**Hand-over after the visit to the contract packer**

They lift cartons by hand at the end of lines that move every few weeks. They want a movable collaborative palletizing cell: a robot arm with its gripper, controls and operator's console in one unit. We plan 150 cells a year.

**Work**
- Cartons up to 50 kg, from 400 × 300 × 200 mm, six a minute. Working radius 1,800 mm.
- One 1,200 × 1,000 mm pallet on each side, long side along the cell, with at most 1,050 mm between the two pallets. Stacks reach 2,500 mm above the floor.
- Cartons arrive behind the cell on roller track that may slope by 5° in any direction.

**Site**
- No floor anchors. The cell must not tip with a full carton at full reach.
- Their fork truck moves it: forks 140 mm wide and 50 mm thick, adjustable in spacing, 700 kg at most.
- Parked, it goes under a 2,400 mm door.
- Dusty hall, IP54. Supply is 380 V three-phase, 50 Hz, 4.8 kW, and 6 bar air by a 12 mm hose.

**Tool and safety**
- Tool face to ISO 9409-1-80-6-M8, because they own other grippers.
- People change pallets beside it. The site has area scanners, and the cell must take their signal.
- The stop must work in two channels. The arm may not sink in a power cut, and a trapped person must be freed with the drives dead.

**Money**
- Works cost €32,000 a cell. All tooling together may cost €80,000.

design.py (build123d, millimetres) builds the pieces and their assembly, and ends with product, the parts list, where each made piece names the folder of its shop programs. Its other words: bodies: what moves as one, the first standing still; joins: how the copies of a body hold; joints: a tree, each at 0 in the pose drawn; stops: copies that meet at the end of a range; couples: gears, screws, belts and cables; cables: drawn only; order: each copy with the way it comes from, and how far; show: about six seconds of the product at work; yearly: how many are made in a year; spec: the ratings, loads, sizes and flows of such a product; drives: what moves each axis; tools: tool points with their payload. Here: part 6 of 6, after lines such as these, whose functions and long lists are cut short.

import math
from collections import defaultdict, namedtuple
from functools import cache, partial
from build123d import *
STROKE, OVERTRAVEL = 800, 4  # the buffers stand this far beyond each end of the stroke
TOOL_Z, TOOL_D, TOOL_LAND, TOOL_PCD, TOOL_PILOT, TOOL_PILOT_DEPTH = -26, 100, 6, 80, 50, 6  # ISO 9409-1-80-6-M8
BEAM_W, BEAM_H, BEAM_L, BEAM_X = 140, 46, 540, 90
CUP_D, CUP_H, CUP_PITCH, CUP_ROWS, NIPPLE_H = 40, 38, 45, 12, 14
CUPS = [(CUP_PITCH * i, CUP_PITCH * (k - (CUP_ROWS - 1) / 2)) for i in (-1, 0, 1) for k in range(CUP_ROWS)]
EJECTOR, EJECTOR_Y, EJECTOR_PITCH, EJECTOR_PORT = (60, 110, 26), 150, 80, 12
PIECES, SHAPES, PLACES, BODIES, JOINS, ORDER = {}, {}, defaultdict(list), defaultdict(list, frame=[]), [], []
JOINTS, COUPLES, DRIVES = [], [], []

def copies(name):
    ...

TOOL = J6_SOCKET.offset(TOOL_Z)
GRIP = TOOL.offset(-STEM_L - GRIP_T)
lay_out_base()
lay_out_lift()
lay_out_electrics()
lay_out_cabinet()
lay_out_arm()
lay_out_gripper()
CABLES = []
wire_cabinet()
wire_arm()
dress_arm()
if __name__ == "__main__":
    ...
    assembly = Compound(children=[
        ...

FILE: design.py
        *copies("Motor casing L"),  # Motor casing L
        *copies("Stator L"),  # Stator L
        *copies("Wave spring big"),  # Wave spring big
        *copies("Lip seal big"),  # Lip seal big
        *copies("End shield L"),  # End shield L
        *copies("Retaining ring 45"),  # Retaining ring 45
        *copies("Brake L"),  # Brake L
        *copies("Brake disc L"),  # Brake disc L
        *copies("Cap screw M4x25"),  # Cap screw M4x25
        *copies("Motor encoder ring big"),  # Motor encoder ring big
        *copies("Set screw M3x4"),  # Set screw M3x4
        *copies("Drive casing big"),  # Drive casing big
        *copies("Cap screw M4x30"),  # Cap screw M4x30
        *copies("Lead bush big"),  # Lead bush big
        *copies("Wave generator L"),  # Wave generator L
        *copies("Retaining ring 40"),  # Retaining ring 40
        *copies("Base housing"),  # Base housing
        *copies("Circular spline L"),  # Circular spline L
        *copies("Gear case L"),  # Gear case L
        *copies("Outer race L"),  # Outer race L
        *copies("Inner race L"),  # Inner race L
        *copies("Flexspline L"),  # Flexspline L
        *copies("Gear dowel L"),  # Gear dowel L
        *copies("Cap screw M14x25"),  # Cap screw M14x25
        *copies("O-ring 162"),  # O-ring 162
        *copies("O-ring 128"),  # O-ring 128
        *copies("Cap screw M12x20"),  # Cap screw M12x20
        *copies("Cap screw M6x110"),  # Cap screw M6x110
        *copies("Output flange L"),  # Output flange L
        *copies("Output tube L"),  # Output tube L
        *copies("Output encoder ring big"),  # Output encoder ring big
        *copies("Heat pad big"),  # Heat pad big
        *copies("Drive board big"),  # Drive board big
        *copies("Cap screw M4x10"),  # Cap screw M4x10
        *copies("Post M4x15"),  # Post M4x15
        *copies("Cap gasket L"),  # Cap gasket L
        *copies("Cap L"),  # Cap L
        *copies("Cap screw M4x8"),  # Cap screw M4x8
        *copies("Dowel 5x10"),  # Dowel 5x10
        *copies("Shoulder housing"),  # Shoulder housing
        *copies("Rotor shaft M"),  # Rotor shaft M
        *copies("Rotor M"),  # Rotor M
        *copies("Motor casing M"),  # Motor casing M
        *copies("Stator M"),  # Stator M
        *copies("End shield M"),  # End shield M
        *copies("Brake M"),  # Brake M
        *copies("Brake disc M"),  # Brake disc M
        *copies("Wave generator M"),  # Wave generator M
        *copies("Elbow housing"),  # Elbow housing
        *copies("Circular spline M"),  # Circular spline M
        *copies("Gear case M"),  # Gear case M
        *copies("Outer race M"),  # Outer race M
        *copies("Inner race M"),  # Inner race M
        *copies("Flexspline M"),  # Flexspline M
        *copies("Gear dowel M"),  # Gear dowel M
        *copies("O-ring 140"),  # O-ring 140
        *copies("O-ring 110"),  # O-ring 110
        *copies("Cap screw M6x90"),  # Cap screw M6x90
        *copies("Output flange M"),  # Output flange M
        *copies("Output tube M"),  # Output tube M
        *copies("Cap gasket M"),  # Cap gasket M
        *copies("Cap M"),  # Cap M
        *copies("Rotor shaft S"),  # Rotor shaft S
        *copies("Rotor S"),  # Rotor S
        *copies("Bearing inner small"),  # Bearing inner small
        *copies("Bearing outer small"),  # Bearing outer small
        *copies("Tube bearing inner small"),  # Tube bearing inner small
        *copies("Tube bearing outer small"),  # Tube bearing outer small
        *copies("Motor casing S"),  # Motor casing S
        *copies("Stator S"),  # Stator S
        *copies("Wave spring small"),  # Wave spring small
        *copies("Lip seal small"),  # Lip seal small
        *copies("End shield S"),  # End shield S
        *copies("Cap screw M3x12"),  # Cap screw M3x12
        *copies("Retaining ring 30"),  # Retaining ring 30
        *copies("Brake S"),  # Brake S
        *copies("Brake disc S"),  # Brake disc S
        *copies("Cap screw M3x20"),  # Cap screw M3x20
        *copies("Motor encoder ring small"),  # Motor encoder ring small
        *copies("Drive casing small"),  # Drive casing small
        *copies("Cap screw M3x25"),  # Cap screw M3x25
        *copies("Lead bush small"),  # Lead bush small
        *copies("Wave generator S"),  # Wave generator S
        *copies("Retaining ring 28"),  # Retaining ring 28
        *copies("Pitch housing"),  # Pitch housing
        *copies("Circular spline S"),  # Circular spline S
        *copies("Gear case S"),  # Gear case S
        *copies("Outer race S"),  # Outer race S
        *copies("Inner race S"),  # Inner race S
        *copies("Flexspline S"),  # Flexspline S
        *copies("Gear dowel S"),  # Gear dowel S
        *copies("O-ring 90"),  # O-ring 90
        *copies("O-ring 71"),  # O-ring 71
        *copies("Cap screw M4x70"),  # Cap screw M4x70
        *copies("Output flange S"),  # Output flange S
        *copies("Output tube S"),  # Output tube S
        *copies("Output encoder ring small"),  # Output encoder ring small
        *copies("Heat pad small"),  # Heat pad small
        *copies("Drive board small"),  # Drive board small
        *copies("Cap screw M3x10"),  # Cap screw M3x10
        *copies("Post M3x45"),  # Post M3x45
        *copies("Cap gasket S"),  # Cap gasket S
        *copies("Cap S"),  # Cap S
        *copies("Cap screw M3x8"),  # Cap screw M3x8
        *copies("Dowel 3x6"),  # Dowel 3x6
        *copies("Wrist housing"),  # Wrist housing
        *copies("Post M3x10"),  # Post M3x10
        *copies("Arm foot"),  # Arm foot
        *copies("Foot clamp"),  # Foot clamp
        *copies("Cap screw M4x20"),  # Cap screw M4x20
        *copies("Sunk screw M6x16"),  # Sunk screw M6x16
        *copies("Band L"),  # Band L
        *copies("Conduit saddle"),  # Conduit saddle
        *copies("Upper arm"),  # Upper arm
        *copies("White band L"),  # White band L
        *copies("Band M"),  # Band M
        *copies("Forearm"),  # Forearm
        *copies("Sunk screw M4x12"),  # Sunk screw M4x12
        *copies("Band S"),  # Band S
        *copies("Tool flange"),  # Tool flange
        *copies("Dowel 8x16"),  # Dowel 8x16
        *copies("White band S"),  # White band S
        *copies("Upper arm strap"),  # Upper arm strap
        *copies("Forearm strap"),  # Forearm strap
        *copies("Top plate"),  # Top plate
        *copies("Sunk screw M12x45"),  # Sunk screw M12x45
        *copies("Dowel 8x24"),  # Dowel 8x24
        *copies("Hex bolt M12x35"),  # Hex bolt M12x35
        *copies("Tool stem"),  # Tool stem
        *copies("Stem strap"),  # Stem strap
        *copies("Gripper plate"),  # Gripper plate
        *copies("Sunk screw M8x20"),  # Sunk screw M8x20
        *copies("Vacuum bar"),  # Vacuum bar
        *copies("Bar gasket"),  # Bar gasket
        *copies("Blue end block"),  # Blue end block
        *copies("Sunk screw M4x20"),  # Sunk screw M4x20
        *copies("Black end block"),  # Black end block
        *copies("Cup nipple"),  # Cup nipple
        *copies("Suction cup"),  # Suction cup
        *copies("O-ring"),  # O-ring
        *copies("Ejector"),  # Ejector
        *copies("Cap screw M5x35"),  # Cap screw M5x35
        *copies("Cap screw M5x20"),  # Cap screw M5x20
        *copies("Tie bar"),  # Tie bar
        *copies("Carton sensor"),  # Carton sensor
    ])

product = {
    "name": "Collaborative palletizing cell, 50 kg, 1,800 mm",
    "yearly": 150,
    "pieces": PIECES,
    "bodies": BODIES,
    "joins": JOINS,
    "joints": JOINTS,
    "couples": COUPLES,
    "stops": [{"joint": "lift", "at": -OVERTRAVEL, "between": ["Nut bracket-1", "Lower buffer-1"]},
              {"joint": "lift", "at": STROKE + OVERTRAVEL, "between": ["Nut bracket-1", "Upper buffer-1"]}],
    "drives": DRIVES,
    "tools": [{"on": "Tool flange-1", "at": TOOL.origin, "payload_kg": 50}],
    "cables": CABLES,
    "order": ORDER,
    "show": [
        {"move": {"shoulder": -32, "elbow": -14, "wrist pitch": -46}, "seconds": 1.2},
        {"move": {"lift": 450, "shoulder": 0, "elbow": 8, "wrist pitch": 8}, "seconds": 1.5},
        {"move": {"lift": 800, "base": 98, "tool roll": 85, "wrist turn": 12}, "seconds": 1.5},
        {"move": {"shoulder": -24, "elbow": 4, "wrist pitch": -20, "wrist turn": 0}, "seconds": 1},
        {"move": {"lift": 0, "base": 0, "shoulder": 0, "elbow": 0, "wrist pitch": 0, "tool roll": 0}, "seconds": 2},
    ],
    "spec": {"grams": 558000, "volts": 380, "watts": 4800, "ip": 54, "mates": [["Tool flange-1", f"PCD {TOOL_PCD}"]],
             # The path is under 0.6 bar of vacuum, not of pressure
             "flows": [{"of": "air", "bar": 0.6, "bore": 4, "in": GRIP.from_local_coords((BEAM_X + CUPS[0][0], CUPS[0][1], -BEAM_H - NIPPLE_H - 10)),
                        "out": GRIP.from_local_coords((BEAM_X, EJECTOR_Y, 6))}]},
}
